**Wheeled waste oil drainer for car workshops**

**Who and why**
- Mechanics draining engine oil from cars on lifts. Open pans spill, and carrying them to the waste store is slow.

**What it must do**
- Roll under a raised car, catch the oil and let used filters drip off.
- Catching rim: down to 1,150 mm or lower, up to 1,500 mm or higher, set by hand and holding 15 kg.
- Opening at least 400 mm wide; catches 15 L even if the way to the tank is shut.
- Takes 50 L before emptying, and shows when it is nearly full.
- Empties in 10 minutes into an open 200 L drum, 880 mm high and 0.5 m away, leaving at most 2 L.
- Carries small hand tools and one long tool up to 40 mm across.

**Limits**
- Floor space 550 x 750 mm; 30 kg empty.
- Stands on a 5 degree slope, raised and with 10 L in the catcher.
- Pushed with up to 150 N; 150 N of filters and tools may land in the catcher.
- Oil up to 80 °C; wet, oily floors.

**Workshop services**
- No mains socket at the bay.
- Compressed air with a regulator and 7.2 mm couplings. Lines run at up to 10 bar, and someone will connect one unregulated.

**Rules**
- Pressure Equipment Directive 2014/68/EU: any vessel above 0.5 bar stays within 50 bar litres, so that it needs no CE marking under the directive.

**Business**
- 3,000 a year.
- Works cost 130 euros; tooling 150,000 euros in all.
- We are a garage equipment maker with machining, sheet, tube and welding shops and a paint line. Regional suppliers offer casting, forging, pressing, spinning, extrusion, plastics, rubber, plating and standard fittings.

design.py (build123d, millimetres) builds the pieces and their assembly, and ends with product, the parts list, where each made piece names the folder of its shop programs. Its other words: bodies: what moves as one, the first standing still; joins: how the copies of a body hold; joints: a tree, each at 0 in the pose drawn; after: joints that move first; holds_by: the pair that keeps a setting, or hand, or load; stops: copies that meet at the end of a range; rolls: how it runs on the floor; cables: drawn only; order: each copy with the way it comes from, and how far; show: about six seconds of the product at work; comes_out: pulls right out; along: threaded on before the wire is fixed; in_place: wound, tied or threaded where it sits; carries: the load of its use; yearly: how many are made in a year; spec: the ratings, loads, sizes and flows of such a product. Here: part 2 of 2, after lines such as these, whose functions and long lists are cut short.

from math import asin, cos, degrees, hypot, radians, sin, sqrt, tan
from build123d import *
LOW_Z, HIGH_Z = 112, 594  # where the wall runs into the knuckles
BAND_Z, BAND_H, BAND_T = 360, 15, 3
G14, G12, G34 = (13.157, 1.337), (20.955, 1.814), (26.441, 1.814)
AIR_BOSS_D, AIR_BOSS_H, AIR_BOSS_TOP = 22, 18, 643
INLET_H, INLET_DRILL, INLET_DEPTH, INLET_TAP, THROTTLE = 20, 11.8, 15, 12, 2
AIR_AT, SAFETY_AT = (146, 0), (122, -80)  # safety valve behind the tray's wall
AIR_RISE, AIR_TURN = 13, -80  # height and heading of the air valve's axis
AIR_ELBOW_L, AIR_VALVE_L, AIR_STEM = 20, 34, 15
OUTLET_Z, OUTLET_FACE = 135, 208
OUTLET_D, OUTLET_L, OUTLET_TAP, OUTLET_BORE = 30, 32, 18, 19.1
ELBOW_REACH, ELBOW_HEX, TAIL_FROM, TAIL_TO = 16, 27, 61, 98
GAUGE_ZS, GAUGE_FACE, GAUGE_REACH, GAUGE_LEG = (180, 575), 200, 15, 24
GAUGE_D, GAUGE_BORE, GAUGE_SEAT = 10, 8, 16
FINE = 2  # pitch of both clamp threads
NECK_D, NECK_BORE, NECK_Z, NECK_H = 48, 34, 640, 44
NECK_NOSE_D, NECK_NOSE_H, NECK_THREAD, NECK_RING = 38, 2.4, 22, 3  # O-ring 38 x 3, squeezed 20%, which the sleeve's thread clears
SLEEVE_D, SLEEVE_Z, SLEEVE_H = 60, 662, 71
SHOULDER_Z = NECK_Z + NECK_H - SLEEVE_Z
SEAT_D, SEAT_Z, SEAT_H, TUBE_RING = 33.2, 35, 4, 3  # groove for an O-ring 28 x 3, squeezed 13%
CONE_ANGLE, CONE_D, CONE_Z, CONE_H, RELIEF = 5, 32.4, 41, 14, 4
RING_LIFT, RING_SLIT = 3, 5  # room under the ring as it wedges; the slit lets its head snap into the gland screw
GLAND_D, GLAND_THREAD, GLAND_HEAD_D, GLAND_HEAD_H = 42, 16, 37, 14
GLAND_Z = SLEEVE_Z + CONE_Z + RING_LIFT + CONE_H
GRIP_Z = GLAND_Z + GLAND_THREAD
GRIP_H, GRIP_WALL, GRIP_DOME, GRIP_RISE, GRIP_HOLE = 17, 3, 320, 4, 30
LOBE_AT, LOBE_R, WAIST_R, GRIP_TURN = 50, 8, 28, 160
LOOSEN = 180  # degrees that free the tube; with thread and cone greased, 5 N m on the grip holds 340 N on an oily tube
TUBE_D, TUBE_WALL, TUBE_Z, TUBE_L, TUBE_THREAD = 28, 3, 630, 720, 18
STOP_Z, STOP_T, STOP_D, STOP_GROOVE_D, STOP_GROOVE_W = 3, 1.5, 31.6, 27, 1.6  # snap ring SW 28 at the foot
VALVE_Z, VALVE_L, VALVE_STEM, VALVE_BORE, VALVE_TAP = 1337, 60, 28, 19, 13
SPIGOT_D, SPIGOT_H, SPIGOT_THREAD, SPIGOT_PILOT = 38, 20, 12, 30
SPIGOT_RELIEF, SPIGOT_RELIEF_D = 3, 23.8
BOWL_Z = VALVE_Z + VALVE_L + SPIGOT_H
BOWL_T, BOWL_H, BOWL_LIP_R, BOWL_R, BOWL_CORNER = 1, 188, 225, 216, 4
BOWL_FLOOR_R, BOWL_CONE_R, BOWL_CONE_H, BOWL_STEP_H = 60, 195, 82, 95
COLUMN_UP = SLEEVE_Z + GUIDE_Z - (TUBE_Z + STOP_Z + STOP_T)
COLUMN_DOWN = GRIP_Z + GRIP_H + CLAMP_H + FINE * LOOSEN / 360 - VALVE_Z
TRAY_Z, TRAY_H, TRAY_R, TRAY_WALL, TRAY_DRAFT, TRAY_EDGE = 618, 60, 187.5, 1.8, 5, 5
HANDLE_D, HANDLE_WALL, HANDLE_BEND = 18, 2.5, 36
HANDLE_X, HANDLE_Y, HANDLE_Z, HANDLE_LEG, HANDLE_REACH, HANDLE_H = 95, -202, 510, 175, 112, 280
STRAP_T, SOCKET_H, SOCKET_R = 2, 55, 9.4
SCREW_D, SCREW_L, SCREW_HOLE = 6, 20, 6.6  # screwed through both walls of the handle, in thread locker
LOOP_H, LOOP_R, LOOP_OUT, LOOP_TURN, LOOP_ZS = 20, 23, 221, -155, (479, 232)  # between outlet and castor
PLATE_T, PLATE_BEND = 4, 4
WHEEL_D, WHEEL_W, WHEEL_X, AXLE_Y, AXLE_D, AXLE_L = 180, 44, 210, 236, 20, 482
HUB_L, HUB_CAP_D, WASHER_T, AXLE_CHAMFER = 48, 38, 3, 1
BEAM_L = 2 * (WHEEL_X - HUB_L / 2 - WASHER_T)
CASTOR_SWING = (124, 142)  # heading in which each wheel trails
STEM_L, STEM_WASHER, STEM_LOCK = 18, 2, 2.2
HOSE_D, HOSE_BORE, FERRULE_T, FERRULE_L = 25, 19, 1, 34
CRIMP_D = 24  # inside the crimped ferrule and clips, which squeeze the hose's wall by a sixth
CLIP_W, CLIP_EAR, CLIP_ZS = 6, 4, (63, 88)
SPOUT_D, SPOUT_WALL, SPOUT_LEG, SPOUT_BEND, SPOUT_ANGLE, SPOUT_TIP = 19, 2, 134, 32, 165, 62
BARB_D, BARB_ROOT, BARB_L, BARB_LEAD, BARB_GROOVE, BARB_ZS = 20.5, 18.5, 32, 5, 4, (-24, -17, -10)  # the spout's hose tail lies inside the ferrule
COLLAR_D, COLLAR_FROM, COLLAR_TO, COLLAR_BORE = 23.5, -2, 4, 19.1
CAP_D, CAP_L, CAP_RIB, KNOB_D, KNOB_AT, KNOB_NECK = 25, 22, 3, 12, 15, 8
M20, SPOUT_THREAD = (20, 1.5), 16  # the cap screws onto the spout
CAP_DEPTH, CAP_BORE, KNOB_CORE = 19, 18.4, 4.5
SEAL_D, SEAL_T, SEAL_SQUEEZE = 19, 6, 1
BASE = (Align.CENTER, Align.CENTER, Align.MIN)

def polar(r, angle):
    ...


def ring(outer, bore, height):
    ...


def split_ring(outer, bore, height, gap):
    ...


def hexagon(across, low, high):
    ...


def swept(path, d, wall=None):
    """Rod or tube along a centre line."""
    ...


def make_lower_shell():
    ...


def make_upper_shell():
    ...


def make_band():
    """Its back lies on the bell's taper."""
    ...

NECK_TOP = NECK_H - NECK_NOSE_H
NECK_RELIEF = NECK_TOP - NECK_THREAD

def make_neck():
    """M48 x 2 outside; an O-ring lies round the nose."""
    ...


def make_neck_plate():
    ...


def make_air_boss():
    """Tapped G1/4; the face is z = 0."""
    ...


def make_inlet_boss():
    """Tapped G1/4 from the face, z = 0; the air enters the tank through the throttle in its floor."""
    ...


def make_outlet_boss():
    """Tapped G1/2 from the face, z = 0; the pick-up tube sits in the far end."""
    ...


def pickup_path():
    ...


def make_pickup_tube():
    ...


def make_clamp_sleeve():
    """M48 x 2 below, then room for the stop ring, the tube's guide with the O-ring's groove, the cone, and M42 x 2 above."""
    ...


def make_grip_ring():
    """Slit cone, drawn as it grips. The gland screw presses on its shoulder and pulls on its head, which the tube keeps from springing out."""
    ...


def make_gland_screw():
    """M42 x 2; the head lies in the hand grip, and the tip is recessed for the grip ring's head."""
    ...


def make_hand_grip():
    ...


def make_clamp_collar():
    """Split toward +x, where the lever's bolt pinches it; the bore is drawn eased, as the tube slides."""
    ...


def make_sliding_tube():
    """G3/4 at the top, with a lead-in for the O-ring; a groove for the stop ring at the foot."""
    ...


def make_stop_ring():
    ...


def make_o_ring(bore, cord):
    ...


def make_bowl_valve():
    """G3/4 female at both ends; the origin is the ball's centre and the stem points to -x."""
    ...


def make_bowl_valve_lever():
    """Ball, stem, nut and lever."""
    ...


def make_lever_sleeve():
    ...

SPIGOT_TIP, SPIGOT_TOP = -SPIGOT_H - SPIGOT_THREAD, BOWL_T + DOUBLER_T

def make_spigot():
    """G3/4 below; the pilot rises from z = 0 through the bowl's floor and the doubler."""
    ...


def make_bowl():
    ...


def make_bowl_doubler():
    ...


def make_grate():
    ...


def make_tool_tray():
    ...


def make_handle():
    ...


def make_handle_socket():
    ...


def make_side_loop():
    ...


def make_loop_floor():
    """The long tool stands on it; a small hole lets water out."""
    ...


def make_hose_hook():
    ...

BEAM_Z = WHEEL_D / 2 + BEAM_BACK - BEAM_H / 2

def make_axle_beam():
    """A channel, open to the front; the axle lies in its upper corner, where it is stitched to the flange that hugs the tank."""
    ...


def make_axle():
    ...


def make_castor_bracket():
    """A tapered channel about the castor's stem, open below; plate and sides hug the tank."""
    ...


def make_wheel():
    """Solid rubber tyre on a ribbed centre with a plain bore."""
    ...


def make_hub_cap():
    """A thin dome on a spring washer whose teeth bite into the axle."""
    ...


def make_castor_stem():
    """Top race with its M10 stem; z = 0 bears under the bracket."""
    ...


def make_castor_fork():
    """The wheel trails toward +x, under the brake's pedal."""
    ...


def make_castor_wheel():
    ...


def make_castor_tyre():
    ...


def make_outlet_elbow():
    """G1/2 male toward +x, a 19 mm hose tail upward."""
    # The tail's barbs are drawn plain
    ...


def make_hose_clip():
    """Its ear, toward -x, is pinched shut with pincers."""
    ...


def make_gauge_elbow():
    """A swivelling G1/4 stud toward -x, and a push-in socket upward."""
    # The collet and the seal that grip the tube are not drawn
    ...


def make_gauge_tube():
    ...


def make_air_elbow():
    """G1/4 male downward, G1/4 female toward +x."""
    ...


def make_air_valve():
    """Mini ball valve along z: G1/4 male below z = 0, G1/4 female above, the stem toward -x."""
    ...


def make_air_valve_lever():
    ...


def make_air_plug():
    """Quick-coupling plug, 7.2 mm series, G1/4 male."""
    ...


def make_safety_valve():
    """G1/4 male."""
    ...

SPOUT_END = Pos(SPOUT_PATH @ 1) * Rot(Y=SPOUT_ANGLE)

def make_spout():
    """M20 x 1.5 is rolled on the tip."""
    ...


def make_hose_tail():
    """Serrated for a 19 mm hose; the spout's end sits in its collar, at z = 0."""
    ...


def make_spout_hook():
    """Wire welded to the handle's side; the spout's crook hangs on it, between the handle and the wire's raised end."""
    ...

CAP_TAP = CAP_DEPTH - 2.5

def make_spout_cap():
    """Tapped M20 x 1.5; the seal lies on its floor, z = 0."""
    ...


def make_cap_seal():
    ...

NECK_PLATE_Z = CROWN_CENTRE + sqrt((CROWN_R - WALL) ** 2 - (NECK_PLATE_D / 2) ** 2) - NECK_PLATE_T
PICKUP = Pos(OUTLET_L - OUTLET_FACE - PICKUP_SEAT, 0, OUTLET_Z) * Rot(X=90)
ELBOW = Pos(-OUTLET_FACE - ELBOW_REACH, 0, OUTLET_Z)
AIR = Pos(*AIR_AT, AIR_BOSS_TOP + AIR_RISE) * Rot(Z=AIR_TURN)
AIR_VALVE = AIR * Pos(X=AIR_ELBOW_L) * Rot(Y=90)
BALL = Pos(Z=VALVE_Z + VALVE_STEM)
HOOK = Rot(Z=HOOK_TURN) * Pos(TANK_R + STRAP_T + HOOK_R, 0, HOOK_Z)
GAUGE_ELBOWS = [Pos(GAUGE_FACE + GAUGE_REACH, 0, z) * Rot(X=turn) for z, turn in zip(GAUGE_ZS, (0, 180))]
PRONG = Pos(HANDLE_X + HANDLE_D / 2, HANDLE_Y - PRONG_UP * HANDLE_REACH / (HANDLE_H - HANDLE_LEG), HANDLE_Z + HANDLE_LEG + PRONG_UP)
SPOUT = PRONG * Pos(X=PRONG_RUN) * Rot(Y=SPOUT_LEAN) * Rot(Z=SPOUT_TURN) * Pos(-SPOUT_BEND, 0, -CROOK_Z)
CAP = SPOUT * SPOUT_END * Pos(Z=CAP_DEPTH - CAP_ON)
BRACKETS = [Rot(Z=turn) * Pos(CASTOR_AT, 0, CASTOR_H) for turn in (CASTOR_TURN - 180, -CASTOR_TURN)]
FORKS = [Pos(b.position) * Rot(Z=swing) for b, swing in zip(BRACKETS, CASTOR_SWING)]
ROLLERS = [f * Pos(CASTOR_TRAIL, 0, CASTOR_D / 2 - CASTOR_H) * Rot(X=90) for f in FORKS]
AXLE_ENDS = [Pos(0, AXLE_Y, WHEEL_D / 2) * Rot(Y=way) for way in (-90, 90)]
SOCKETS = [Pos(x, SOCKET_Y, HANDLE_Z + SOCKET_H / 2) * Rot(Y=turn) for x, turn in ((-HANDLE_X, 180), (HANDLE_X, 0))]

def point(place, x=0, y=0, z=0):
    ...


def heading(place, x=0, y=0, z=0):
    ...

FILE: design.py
def fair_arcs(before, points, after):
    """Pairs of tangent arcs from the end of one line, through the points, to the start of another."""
    spots = [before @ 1, *map(Vector, points), after @ 0]
    ways = [((b - a) / (b - a).length**2 + (c - b) / (c - b).length**2).normalized() for a, b, c in zip(spots, spots[1:], spots[2:])]
    ways = [before % 1, *ways, after % 0]
    for a, s, b, t in zip(spots, ways, spots[1:], ways[1:]):
        along, turn = (b - a).dot(s + t), 2 * (1 - s.dot(t))
        joint = (a + b + (s - t) * (sqrt(along**2 + turn * (b - a).length**2) - along) / turn) / 2
        arc = Edge.make_tangent_arc(a, s, joint)
        yield from (arc, Edge.make_tangent_arc(joint, arc % 1, b))


def make_hose():
    """Up the wall, through the hook, down behind the tank and up to the spout."""
    rise = [(*polar(r, a), z) for r, a, z in ((222, 174, 320), (216, 150, 460))]
    fall = [(*polar(r, a), z) for r, a, z in ((214, 71, 400), (215, 38, 172), (232, -27, 118), (286, -49, 225))]
    tail = Edge.make_line(point(ELBOW, z=TAIL_FROM), point(ELBOW, z=TAIL_TO + 5))
    held = Edge.make_line(point(HOOK, y=LOOP_H * 0.6), point(HOOK, y=-LOOP_H * 0.6))
    end = Edge.make_line(point(SPOUT, z=-BARB_L - 5), point(SPOUT, z=COLLAR_FROM))
    return swept(Wire([tail, *fair_arcs(tail, rise, held), held, *fair_arcs(held, fall, end), end]), HOSE_D, (HOSE_D - HOSE_BORE) / 2)


def make_dome_nut():
    with BuildPart() as nut:
        Cylinder(7.6, 20, align=BASE)
        fillet(nut.edges().sort_by(Axis.Z)[-1], 7.5)
        add(hexagon(16, 0, 8))
        Cylinder(5, 12, align=BASE, mode=Mode.SUBTRACT)
    return nut.part


def make_button_screw():
    with BuildPart() as screw:
        Cylinder(5.25, 3.3, align=BASE)
        fillet(screw.edges().sort_by(Axis.Z)[-1], 2.8)
        Cylinder(SCREW_D / 2, SCREW_L, align=(Align.CENTER, Align.CENTER, Align.MAX))
        add(hexagon(4, 1, 3.3), mode=Mode.SUBTRACT)
    return screw.part


if __name__ == "__main__":
    socket, loop, bracket, air_boss = make_handle_socket(), make_side_loop(), make_castor_bracket(), make_air_boss()
    assembly = Compound(children=[
        Pos(Z=LOW_Z) * make_lower_shell(),  # Lower shell-1
        Pos(Z=HIGH_Z) * Rot(X=180) * make_upper_shell(),  # Upper shell-1
        Pos(Z=BAND_Z) * make_band(),  # Waist band-1
        Pos(Z=NECK_Z) * make_neck(),  # Neck-1
        Pos(Z=NECK_PLATE_Z) * make_neck_plate(),  # Neck plate-1
        Pos(*SAFETY_AT, AIR_BOSS_TOP) * air_boss,  # Air boss-1
        Pos(*AIR_AT, AIR_BOSS_TOP) * make_inlet_boss(),  # Inlet boss-1
        *[Pos(GAUGE_FACE, 0, z) * Rot(Y=90) * air_boss for z in GAUGE_ZS],  # Gauge boss
        Pos(-OUTLET_FACE, 0, OUTLET_Z) * Rot(Y=-90) * make_outlet_boss(),  # Outlet boss-1
        PICKUP * make_pickup_tube(),  # Pickup tube-1
        *[place * socket for place in SOCKETS],  # Handle socket
        *[Rot(Z=LOOP_TURN + 90) * Pos(0, -LOOP_OUT, z) * loop for z in LOOP_ZS],  # Side loop
        Rot(Z=LOOP_TURN + 90) * Pos(0, -LOOP_OUT, LOOP_ZS[1] - LOOP_H / 2 - STRAP_T) * make_loop_floor(),  # Loop floor-1
        HOOK * Rot(X=90) * make_hose_hook(),  # Hose hook-1
        Pos(0, AXLE_Y, BEAM_Z) * make_axle_beam(),  # Axle beam-1
        AXLE_ENDS[1] * make_axle(),  # Axle-1
        *[place * bracket for place in BRACKETS],  # Castor bracket
        *[end * Pos(Z=BEAM_L / 2) * ring(37, 21, WASHER_T) for end in AXLE_ENDS],  # Axle washer
        *[end * Pos(Z=WHEEL_X + 0.2) * make_wheel() for end in AXLE_ENDS],  # Wheel
        *[end * Pos(Z=WHEEL_X + HUB_L / 2 + 0.4) * make_hub_cap() for end in AXLE_ENDS],  # Hub cap
        *[place * make_castor_stem() for place in BRACKETS],  # Castor stem
        *[place * make_castor_fork() for place in FORKS],  # Castor fork
        *[place * make_castor_wheel() for place in ROLLERS],  # Castor wheel
        *[place * make_castor_tyre() for place in ROLLERS],  # Castor tyre
        *[place * Pos(Z=PLATE_T) * ring(20, 10.5, STEM_WASHER) for place in BRACKETS],  # Castor washer
        *[place * Pos(Z=PLATE_T + STEM_WASHER) * split_ring(18.1, 10.2, STEM_LOCK, 1) for place in BRACKETS],  # Spring washer
        *[place * Pos(Z=PLATE_T + STEM_WASHER + STEM_LOCK) * make_dome_nut() for place in BRACKETS],  # Dome nut
        Pos(Z=TRAY_Z) * make_tool_tray(),  # Tool tray-1
        Pos(0, HANDLE_Y, HANDLE_Z) * make_handle(),  # Handle-1
        PRONG * Rot(Y=90) * Rot(Z=180) * make_spout_hook(),  # Spout hook-1
        *[place * Pos(Y=-SOCKET_R - STRAP_T) * Rot(X=90) * make_button_screw() for place in SOCKETS],  # Handle screw
        AIR * make_air_elbow(),  # Air elbow-1
        AIR_VALVE * make_air_valve(),  # Air valve-1
        AIR_VALVE * Pos(Z=AIR_STEM) * make_air_valve_lever(),  # Air valve lever-1
        AIR_VALVE * Pos(Z=AIR_VALVE_L) * make_air_plug(),  # Air plug-1
        Pos(*SAFETY_AT, AIR_BOSS_TOP) * make_safety_valve(),  # Safety valve-1
        *[place * make_gauge_elbow() for place in GAUGE_ELBOWS],  # Gauge elbow
        GAUGE_ELBOWS[0] * Pos(Z=GAUGE_LEG - GAUGE_SEAT) * make_gauge_tube(),  # Gauge tube-1
        Pos(Z=NECK_Z + NECK_H - NECK_NOSE_H / 2) * make_o_ring(NECK_NOSE_D, NECK_RING),  # Neck O-ring-1
        Pos(Z=SLEEVE_Z) * make_clamp_sleeve(),  # Clamp sleeve-1
        Pos(Z=SLEEVE_Z + SEAT_Z + TUBE_RING / 2) * make_o_ring(TUBE_D, TUBE_RING),  # Tube O-ring-1
        Pos(Z=SLEEVE_Z + CONE_Z + RING_LIFT) * make_grip_ring(),  # Grip ring-1
        Pos(Z=GLAND_Z) * make_gland_screw(),  # Gland screw-1
        Pos(Z=GRIP_Z) * Rot(Z=GRIP_TURN) * make_hand_grip(),  # Hand grip-1
        Pos(Z=GRIP_Z + GRIP_H) * make_clamp_collar(),  # Clamp collar-1
        Pos(Z=TUBE_Z) * make_sliding_tube(),  # Sliding tube-1
        Pos(Z=TUBE_Z + STOP_Z) * make_stop_ring(),  # Stop ring-1
        BALL * make_bowl_valve(),  # Bowl valve-1
        BALL * make_bowl_valve_lever(),  # Bowl valve lever-1
        BALL * make_lever_sleeve(),  # Lever sleeve-1
        Pos(Z=BOWL_Z) * make_spigot(),  # Spigot-1
        Pos(Z=BOWL_Z) * make_bowl(),  # Bowl-1
        Pos(Z=BOWL_Z + BOWL_T) * make_bowl_doubler(),  # Bowl doubler-1
        Pos(Z=BOWL_Z + BOWL_STEP_H + BOWL_T) * make_grate(),  # Grate-1
        ELBOW * make_outlet_elbow(),  # Outlet elbow-1
        Location() * make_hose(),  # Hose-1
        *[ELBOW * Pos(Z=z) * make_hose_clip() for z in CLIP_ZS],  # Hose clip
        SPOUT * Pos(Z=COLLAR_TO - FERRULE_L) * ring(CRIMP_D + 2 * FERRULE_T, CRIMP_D, FERRULE_L),  # Ferrule-1
        SPOUT * make_hose_tail(),  # Hose tail-1
        SPOUT * make_spout(),  # Spout-1
        CAP * make_spout_cap(),  # Spout cap-1
        CAP * Pos(Z=-SEAL_T) * make_cap_seal(),  # Cap seal-1
    ])

STEEL, DRAWN, TURNING_STEEL = "mild steel S235", "steel DC01", "free-cutting steel 11SMnPb30"
YELLOW, PASSIVATED = "#f7d200 paint", "#a69d7a zinc steel"


def made(name, material, finish, *threads, **more):
    return {name: {"folder": name.lower().replace(" ", "_"), "material": material, "finish": finish, "threads": list(threads), **more}}


def thread(male, size, start, end):
    return {"male": male, "d": size[0], "pitch": size[1], "from": start, "to": end}


def along_z(male, size, start, end):
    return thread(male, size, [0, 0, start], [0, 0, end])


def bought(name, what, material, finish, *threads, **more):
    return {name: {"bought": what, "material": material, "finish": finish, "threads": list(threads), **more}}


def put(copy, way=(0, 0, 1), travel=60):
    return {"put": copy if isinstance(copy, list) else [copy], "from": way, "travel": travel}


def hinge(name, on, place, axis, **more):
    return {"name": name, "type": "hinge", "on": on, "moves": name, "at": point(place), "axis": heading(place, *axis), **more}


BALL_VALVE, MINI_VALVE = "ball valve G3/4 female, PN25, red lever", "mini ball valve G1/4 male-female, PN10"
CASTOR = "swivel castor 80 x 24, pedal locks wheel and swivel, M10 x 18 stem, 60 kg"
SIDES = ((1, "left"), (2, "right"))
UP, DOWN = (0, 0, 1), (0, 0, -1)
CAP_OFF = 360 * CAP_L / M20[1]  # degrees that take the cap clear of the spout
TETHER = [["cap", point(CAP, z=KNOB_AT + KNOB_D / 2), heading(CAP, z=1)], ["frame", point(SPOUT, x=70, y=14, z=COLLAR_TO + 2), heading(SPOUT, x=-0.3, y=-0.1, z=-1)],
          *[["frame", point(SPOUT, *polar(SPOUT_D / 2 + 1.5, a), COLLAR_TO + 4 - a / 180), heading(SPOUT, *polar(1, a + 90))] for a in range(90, 451, 90)]]

product = {
    "name": "Wheeled waste oil drainer, 65 L",
    "yearly": 3000,
    "pieces": {
        **made("Lower shell", DRAWN, YELLOW),
        **made("Upper shell", DRAWN, YELLOW),
        **made("Neck", STEEL, YELLOW, along_z(True, (NECK_D, FINE), NECK_TOP, NECK_RELIEF)),
        **made("Neck plate", STEEL, "steel"),
        **made("Air boss", STEEL, YELLOW, along_z(False, G14, 0, -AIR_BOSS_H)),
        **made("Gauge boss", STEEL, YELLOW, along_z(False, G14, 0, -AIR_BOSS_H), folder="air_boss"),
        **made("Inlet boss", STEEL, YELLOW, along_z(False, G14, 0, -INLET_TAP)),
        **made("Outlet boss", STEEL, YELLOW, along_z(False, G12, 0, -OUTLET_TAP)),
        **made("Pickup tube", STEEL, "steel"),
        **made("Handle socket", DRAWN, YELLOW),
        **made("Side loop", STEEL, YELLOW),
        **made("Loop floor", STEEL, YELLOW),
        **made("Hose hook", STEEL, YELLOW),
        **made("Axle beam", STEEL, YELLOW),
        **made("Axle", STEEL, YELLOW),
        **made("Castor bracket", STEEL, YELLOW),
        **made("Tool tray", "ABS", "black plastic"),
        **made("Handle", STEEL, "chrome", *[thread(False, (SCREW_D, 1), [x, -HANDLE_D / 2, SOCKET_H / 2], [x, HANDLE_D / 2, SOCKET_H / 2]) for x in (-HANDLE_X, HANDLE_X)]),
        **made("Clamp sleeve", TURNING_STEEL, PASSIVATED, along_z(False, (NECK_D, FINE), 0, SHOULDER_Z - RELIEF), along_z(False, (GLAND_D, FINE), SLEEVE_H, CONE_Z + CONE_H + RELIEF)),
        **made("Grip ring", "acetal (POM)", "white plastic"),
        **made("Gland screw", TURNING_STEEL, "zinc steel", along_z(True, (GLAND_D, FINE), 0, GLAND_THREAD)),
        **made("Hand grip", "PA6-GF30", "#e8403c plastic"),
        **made("Sliding tube", STEEL, PASSIVATED, along_z(True, G34, TUBE_L, TUBE_L - VALVE_TAP)),
        **made("Spigot", STEEL, "black paint", along_z(True, G34, SPIGOT_TIP, -SPIGOT_H - SPIGOT_RELIEF)),
        **made("Bowl", DRAWN, "black paint"),
        **made("Bowl doubler", STEEL, "black paint"),
        **made("Grate", DRAWN, "zinc steel"),
        **made("Spout", STEEL, PASSIVATED, thread(True, M20, point(SPOUT_END), point(SPOUT_END, z=-SPOUT_THREAD))),

        **made("Hose tail", STEEL, PASSIVATED),
        **made("Spout hook", STEEL, "chrome"),
        **made("Spout cap", "acetal (POM)", "#d8343c plastic", along_z(False, M20, -CAP_DEPTH, CAP_TAP - CAP_DEPTH)),
        **bought("Cap seal", f"sealing disc {SEAL_D} x {SEAL_T}", "rubber NBR", "black rubber"),
        **bought("Waist band", "self-adhesive chrome trim strip 15 x 3", "TPU", "chrome"),
        **bought("Wheel", "solid rubber wheel 180 x 44, plastic centre, plain bore 20, 150 kg", "rubber", "black rubber", grams=900),
        **bought("Hub cap", "capped push-on fastener for a 20 mm shaft", "spring steel", "chrome", flexible=True),
        **bought("Castor stem", CASTOR, "steel", "zinc steel", along_z(True, (10, 1.5), STEM_L, 0)),
        **bought("Castor fork", CASTOR, "steel", "zinc steel"),
        **bought("Castor wheel", CASTOR, "PP", "light grey plastic"),
        **bought("Castor tyre", CASTOR, "rubber", "#8e8e8a rubber"),
        **bought("Bowl valve", BALL_VALVE, "brass", "nickel", along_z(False, G34, -VALVE_STEM, VALVE_TAP - VALVE_STEM), along_z(False, G34, VALVE_L - VALVE_STEM, VALVE_L - VALVE_STEM - VALVE_TAP)),
        **bought("Bowl valve lever", BALL_VALVE, "brass", "nickel"),
        **bought("Lever sleeve", BALL_VALVE, "PVC", "#d42a26 plastic"),
        **bought("Air elbow", "elbow G1/4 male-female", "brass", "nickel", along_z(True, G14, -AIR_RISE - 9, -10), thread(False, G14, [AIR_ELBOW_L, 0, 0], [AIR_ELBOW_L - 10, 0, 0])),
        **bought("Air valve", MINI_VALVE, "brass", "nickel", along_z(True, G14, -9, 0), along_z(False, G14, AIR_VALVE_L, AIR_VALVE_L - 10)),
        **bought("Air valve lever", MINI_VALVE, "PA6", "black plastic"),
        **bought("Air plug", "quick-coupling plug 7.2, G1/4 male", "steel", "nickel", along_z(True, G14, -9, 0)),
        **bought("Safety valve", "safety valve G1/4, opens at 0.7 bar", "brass", "brass", along_z(True, G14, -9, 0)),
        **bought("Gauge elbow", "swivel push-in elbow G1/4 male x 10 mm tube", "brass", "nickel", thread(True, G14, [-GAUGE_REACH - 8, 0, 0], [-GAUGE_REACH, 0, 0])),
        **bought("Gauge tube", "clear polyurethane tube 10 x 8, 8 bar, cut to length", "TPU", "clear", tube=GAUGE_D),
        **bought("Outlet elbow", "hose elbow G1/2 male x 19 mm tail", "brass", "nickel", thread(True, G12, [ELBOW_REACH + 12, 0, 0], [ELBOW_REACH - 2, 0, 0])),
        **bought("Hose", "oil-resistant hose 19 x 25, 6 bar, cut to length", "TPU", "#1488d0 plastic", tube=HOSE_D),
        **bought("Ferrule", "crimp ferrule for a 25 mm hose", "aluminium", "aluminium"),
        **bought("Hose clip", "ear clip for a 25 mm hose", "stainless steel 304", "stainless steel"),
        **bought("Stop ring", "snap ring SW 28", "spring steel", "blackened steel", flexible=True),
        **bought("Clamp collar", "split clamp collar with quick-release lever, bore 28, 15 high", "aluminium", "aluminium"),
        **bought("Spring washer", "spring lock washer DIN 127 B10", "spring steel", "zinc steel"),  # drawn pressed flat
        "Neck O-ring": {"bought": "ORING 38x3", "material": "rubber NBR"},
        "Tube O-ring": {"bought": "ORING 28x3", "material": "rubber NBR"},
        "Axle washer": {"bought": "ISO7089 M20"},
        "Castor washer": {"bought": "ISO7089 M10"},
        "Dome nut": {"bought": "DIN1587 M10"},
        "Handle screw": {"bought": f"ISO7380 M{SCREW_D}x{SCREW_L}", "finish": "zinc steel"},
    },
    "bodies": {
        "frame": ["Lower shell-1"],  # also takes hose and spout, which in use lift off the handle and swing to the drum
        "clamp": ["Gland screw-1", "Hand grip-1", "Grip ring-1", "Clamp collar-1"],  # ring and collar rise with the screw but need not turn with it
        "column": ["Sliding tube-1", "Stop ring-1", "Bowl valve-1", "Spigot-1", "Bowl-1", "Bowl doubler-1", "Grate-1"],
        "bowl valve": ["Bowl valve lever-1", "Lever sleeve-1"],
        "air valve": ["Air valve lever-1"],
        "cap": ["Spout cap-1", "Cap seal-1"],
        **{f"{side} wheel": [f"Wheel-{n}"] for n, side in SIDES},
        **{f"{side} fork": [f"Castor fork-{n}"] for n, side in SIDES},
        **{f"{side} castor": [f"Castor wheel-{n}", f"Castor tyre-{n}"] for n, side in SIDES},
    },
    "joins": [
        # MIG welds, whose beads are not drawn; the rims of neck plate and doubler are only stitched
        *[[copy, "Upper shell-1", "weld"] for copy in ("Lower shell-1", "Neck-1", "Neck plate-1", "Air boss-1", "Inlet boss-1", "Gauge boss-2", "Handle socket-1", "Handle socket-2", "Side loop-1", "Hose hook-1")],
        *[[copy, "Lower shell-1", "weld"] for copy in ("Outlet boss-1", "Gauge boss-1", "Side loop-2", "Axle beam-1", "Castor bracket-1", "Castor bracket-2")],
        ["Loop floor-1", "Side loop-2", "weld"], ["Neck plate-1", "Neck-1", "weld"], ["Pickup tube-1", "Outlet boss-1", "weld"], ["Axle-1", "Axle beam-1", "weld"], ["Spout hook-1", "Handle-1", "weld"], ["Hose tail-1", "Spout-1", "weld"],
        ["Spigot-1", "Bowl-1", "weld"], ["Bowl doubler-1", "Spigot-1", "weld"], ["Bowl doubler-1", "Bowl-1", "weld"],
        ["Waist band-1", "Lower shell-1", "glue"], ["Hand grip-1", "Gland screw-1", "overmould"], ["Stop ring-1", "Sliding tube-1", "snap"],
        ["Grip ring-1", "Gland screw-1", "snap"], ["Cap seal-1", "Spout cap-1", "press"],
        ["Hub cap-1", "Axle-1", "press"], ["Hub cap-2", "Axle-1", "press"],  # their teeth spring aside by some tenths and lock against a pull
        ["Tool tray-1", "Upper shell-1", "rests"], ["Grate-1", "Bowl-1", "rests"], ["Clamp collar-1", "Hand grip-1", "rests"],
        ["Ferrule-1", "Hose-1", "crimp"], ["Hose clip-1", "Hose-1", "crimp"], ["Hose clip-2", "Hose-1", "crimp"],
        ["Hose-1", "Outlet elbow-1", "crimp"], ["Hose-1", "Hose tail-1", "crimp"],
        # All pipe threads are set in a locking sealant, which is not listed as a join
    ],
    "joints": [
        {"name": "clamp", "type": "screw", "on": "frame", "moves": "clamp", "at": [0, 0, GRIP_Z], "axis": UP, "pitch": FINE, "range": [0, 360 * GLAND_THREAD / FINE], "comes_out": True},
        # The freed column also turns about its axis, and the valve's lever has to be up only for the last 75 mm down; the collar's lever is opened too
        {"name": "height", "type": "slide", "on": "frame", "moves": "column", "at": [0, 0, GRIP_Z], "axis": UP, "range": [COLUMN_DOWN, COLUMN_UP],
         "after": {"clamp": LOOSEN, "bowl valve": 90}, "holds_by": ["Grip ring-1", "Sliding tube-1"]},
        hinge("bowl valve", "column", BALL, (-1, 0, 0), range=[0, 90], holds_by=["Bowl valve lever-1", "Bowl valve-1"]),
        hinge("air valve", "frame", AIR_VALVE * Pos(Z=AIR_STEM), (-1, 0, 0), range=[0, 90], holds_by=["Air valve lever-1", "Air valve-1"]),
        {"name": "cap", "type": "screw", "on": "frame", "moves": "cap", "at": point(CAP), "axis": heading(CAP, z=1), "pitch": M20[1], "range": [0, CAP_OFF], "comes_out": True,
         "holds_by": ["Spout cap-1", "Spout-1"]},
        *[hinge(f"{side} wheel", "frame", AXLE_ENDS[n - 1] * Pos(Z=WHEEL_X), UP) for n, side in SIDES],
        *[hinge(f"{side} fork", "frame", FORKS[n - 1], UP) for n, side in SIDES],
        *[hinge(f"{side} castor", f"{side} fork", ROLLERS[n - 1], UP) for n, side in SIDES],
    ],
    "stops": [
        {"joint": "height", "at": COLUMN_DOWN, "between": ["Bowl valve-1", "Clamp collar-1"]},
        {"joint": "height", "at": COLUMN_UP, "between": ["Stop ring-1", "Clamp sleeve-1"]},
    ],
    "rolls": {"along": [0, -1, 0], "wheels": [pair for n, side in SIDES for pair in ([f"{side} wheel", f"Wheel-{n}"], [f"{side} castor", f"Castor tyre-{n}"])]},
    "cables": [{"d": 3, "finish": "#d8343c plastic", "through": TETHER}],  # the tether is knotted round the knob's neck
    "order": [
        put("Lower shell-1"),
        {"group": "outlet", "steps": [put("Outlet boss-1"), put("Pickup tube-1", (1, 0, 0), 20)]},
        {"put": ["@outlet"], "path": [[40, 0, 0], [0, 0, 320]]},
        put("Gauge boss-1", (1, 0, 0)),
        {"group": "top", "steps": [put("Upper shell-1"), put(["Neck-1", "Air boss-1", "Inlet boss-1"]), put("Neck plate-1", DOWN), put("Gauge boss-2", (1, 0, 0))]},
        put("@top"),
        {"group": "axle", "steps": [put("Axle beam-1"), put("Axle-1", (1, 0, 0), AXLE_L)]},
        put("@axle", (0, 1, 0), 120),
        *[put(f"Castor bracket-{n}", heading(BRACKETS[n - 1], x=1)) for n, _ in SIDES],
        put(["Handle socket-1", "Handle socket-2"], (0, -1, 0)),
        put(["Side loop-1", "Side loop-2"], (*polar(1, LOOP_TURN), 0)),
        put("Loop floor-1", DOWN),
        put("Hose hook-1", heading(HOOK, x=1)),
        {"put": ["Waist band-1"], "in_place": "wound"},
        *[put(f"{piece}-{n}", heading(AXLE_ENDS[n - 1], z=1), 80) for n, _ in SIDES for piece in ("Axle washer", "Wheel", "Hub cap")],
        *[put([f"Castor {part}-{n}" for part in ("stem", "fork", "wheel", "tyre")], DOWN, 30) for n, _ in SIDES],
        *[put([f"{piece}-1", f"{piece}-2"], UP, STEM_L) for piece in ("Castor washer", "Spring washer", "Dome nut")],
        put("Tool tray-1", UP, 100),
        put("Air elbow-1"), put("Safety valve-1"),
        put(["Air valve-1", "Air valve lever-1"], heading(AIR, x=1), 15),  # the lever is off its stem while the valve is screwed in
        put("Air plug-1", heading(AIR, x=1), 15),
        {"group": "handle", "steps": [put("Handle-1"), put("Spout hook-1", (1, 0, 0))]}, put("@handle", UP, 80),
        put(["Handle screw-1", "Handle screw-2"], (0, -1, 0), 40),
        put("Neck O-ring-1"),
        {"group": "column", "steps": [
            put("Sliding tube-1"), put("Stop ring-1", DOWN, 20),
            {"group": "sleeve", "steps": [put("Clamp sleeve-1"), put("Tube O-ring-1")]}, put("@sleeve", UP, TUBE_L),
            {"group": "hand nut", "steps": [put("Gland screw-1"), put("Hand grip-1"), put("Grip ring-1", DOWN, 20)]}, put("@hand nut", UP, TUBE_L)]},  # its thread and the cone are greased
        put("@column", UP, 100),
        put("Clamp collar-1", UP, TUBE_L),
        put(["Bowl valve-1", "Bowl valve lever-1", "Lever sleeve-1"]),
        {"group": "bowl", "steps": [put("Bowl-1"), put("Spigot-1", DOWN), put("Bowl doubler-1")]}, put("@bowl"), put("Grate-1", UP, 120),
        put("Outlet elbow-1", (-1, 0, 0), 20),
        {"group": "hose", "steps": [put("Hose-1"), put("Hose clip-2", DOWN, TAIL_TO), put("Hose clip-1", DOWN, TAIL_TO), put("Ferrule-1", heading(SPOUT, z=1), 40)]},
        put("@hose", UP, 72),  # the clips go on loose and are pinched over the tail; the ferrule is crimped on the hose's free end
        {"group": "spout", "steps": [put("Spout-1"), put("Hose tail-1", heading(SPOUT, z=-1), 20)]}, put("@spout", heading(SPOUT, z=1), 40),
        {"group": "gauge", "steps": [put("Gauge tube-1"), put("Gauge elbow-1", DOWN), put("Gauge elbow-2")]}, put("@gauge", (1, 0, 0), 20),
        {"group": "cap", "steps": [put("Spout cap-1"), put("Cap seal-1", heading(CAP, z=-1), CAP_L)]}, put("@cap", heading(CAP, z=1), CAP_L),
    ],
    "show": [
        {"move": {"left fork": 90 - CASTOR_SWING[0], "right fork": 90 - CASTOR_SWING[1]}, "seconds": 0.4},
        {"move": {"roll": 200}, "seconds": 1},
        {"move": {"bowl valve": 90, "air valve": 90}, "seconds": 0.6},
        {"move": {"clamp": LOOSEN}, "seconds": 0.6},
        {"move": {"height": COLUMN_DOWN + 20}, "seconds": 1.6},
        {"move": {"clamp": 0}, "seconds": 0.6},
        {"move": {"cap": CAP_OFF, "air valve": 0}, "seconds": 0.8},
    ],
    "carries": [{"on": ["Grate-1"], "newtons": 150}, {"on": ["Lower shell-1"], "newtons": 570}],
    "spec": {
        "size": [500, 650, None], "grams": 27100,
        "mates": [["Inlet boss-1", "G1/4"], ["Air boss-1", "G1/4"], ["Outlet boss-1", "G1/2"]],
        # The workshop's air is set to 0.5 bar; the tank is rated at the safety valve's setting
        "loads": [{"in": "Lower shell-1", "bar": 0.7}, {"in": "Upper shell-1", "bar": 0.7}, {"on": "Handle-1", "newtons": 150, "way": [0, 1, 0]}],
        "flows": [
            {"of": "oil", "in": [0, 0, BOWL_Z - 5], "out": [0, 0, TUBE_Z + 5], "open": {"bowl valve": 0}, "shut": {"bowl valve": 90}, "bore": 18},
            {"of": "air", "bar": 0.5, "in": point(AIR_VALVE, z=AIR_VALVE_L), "out": [*AIR_AT, AIR_BOSS_TOP - INLET_H + 1], "open": {"air valve": 0}, "shut": {"air valve": 90}, "bore": THROTTLE},
            {"of": "oil", "bar": 0.5, "in": point(PICKUP, *pickup_path() @ 0.95), "out": point(CAP, z=-40), "open": {"cap": CAP_OFF}, "bore": 12},
        ],
    },
}
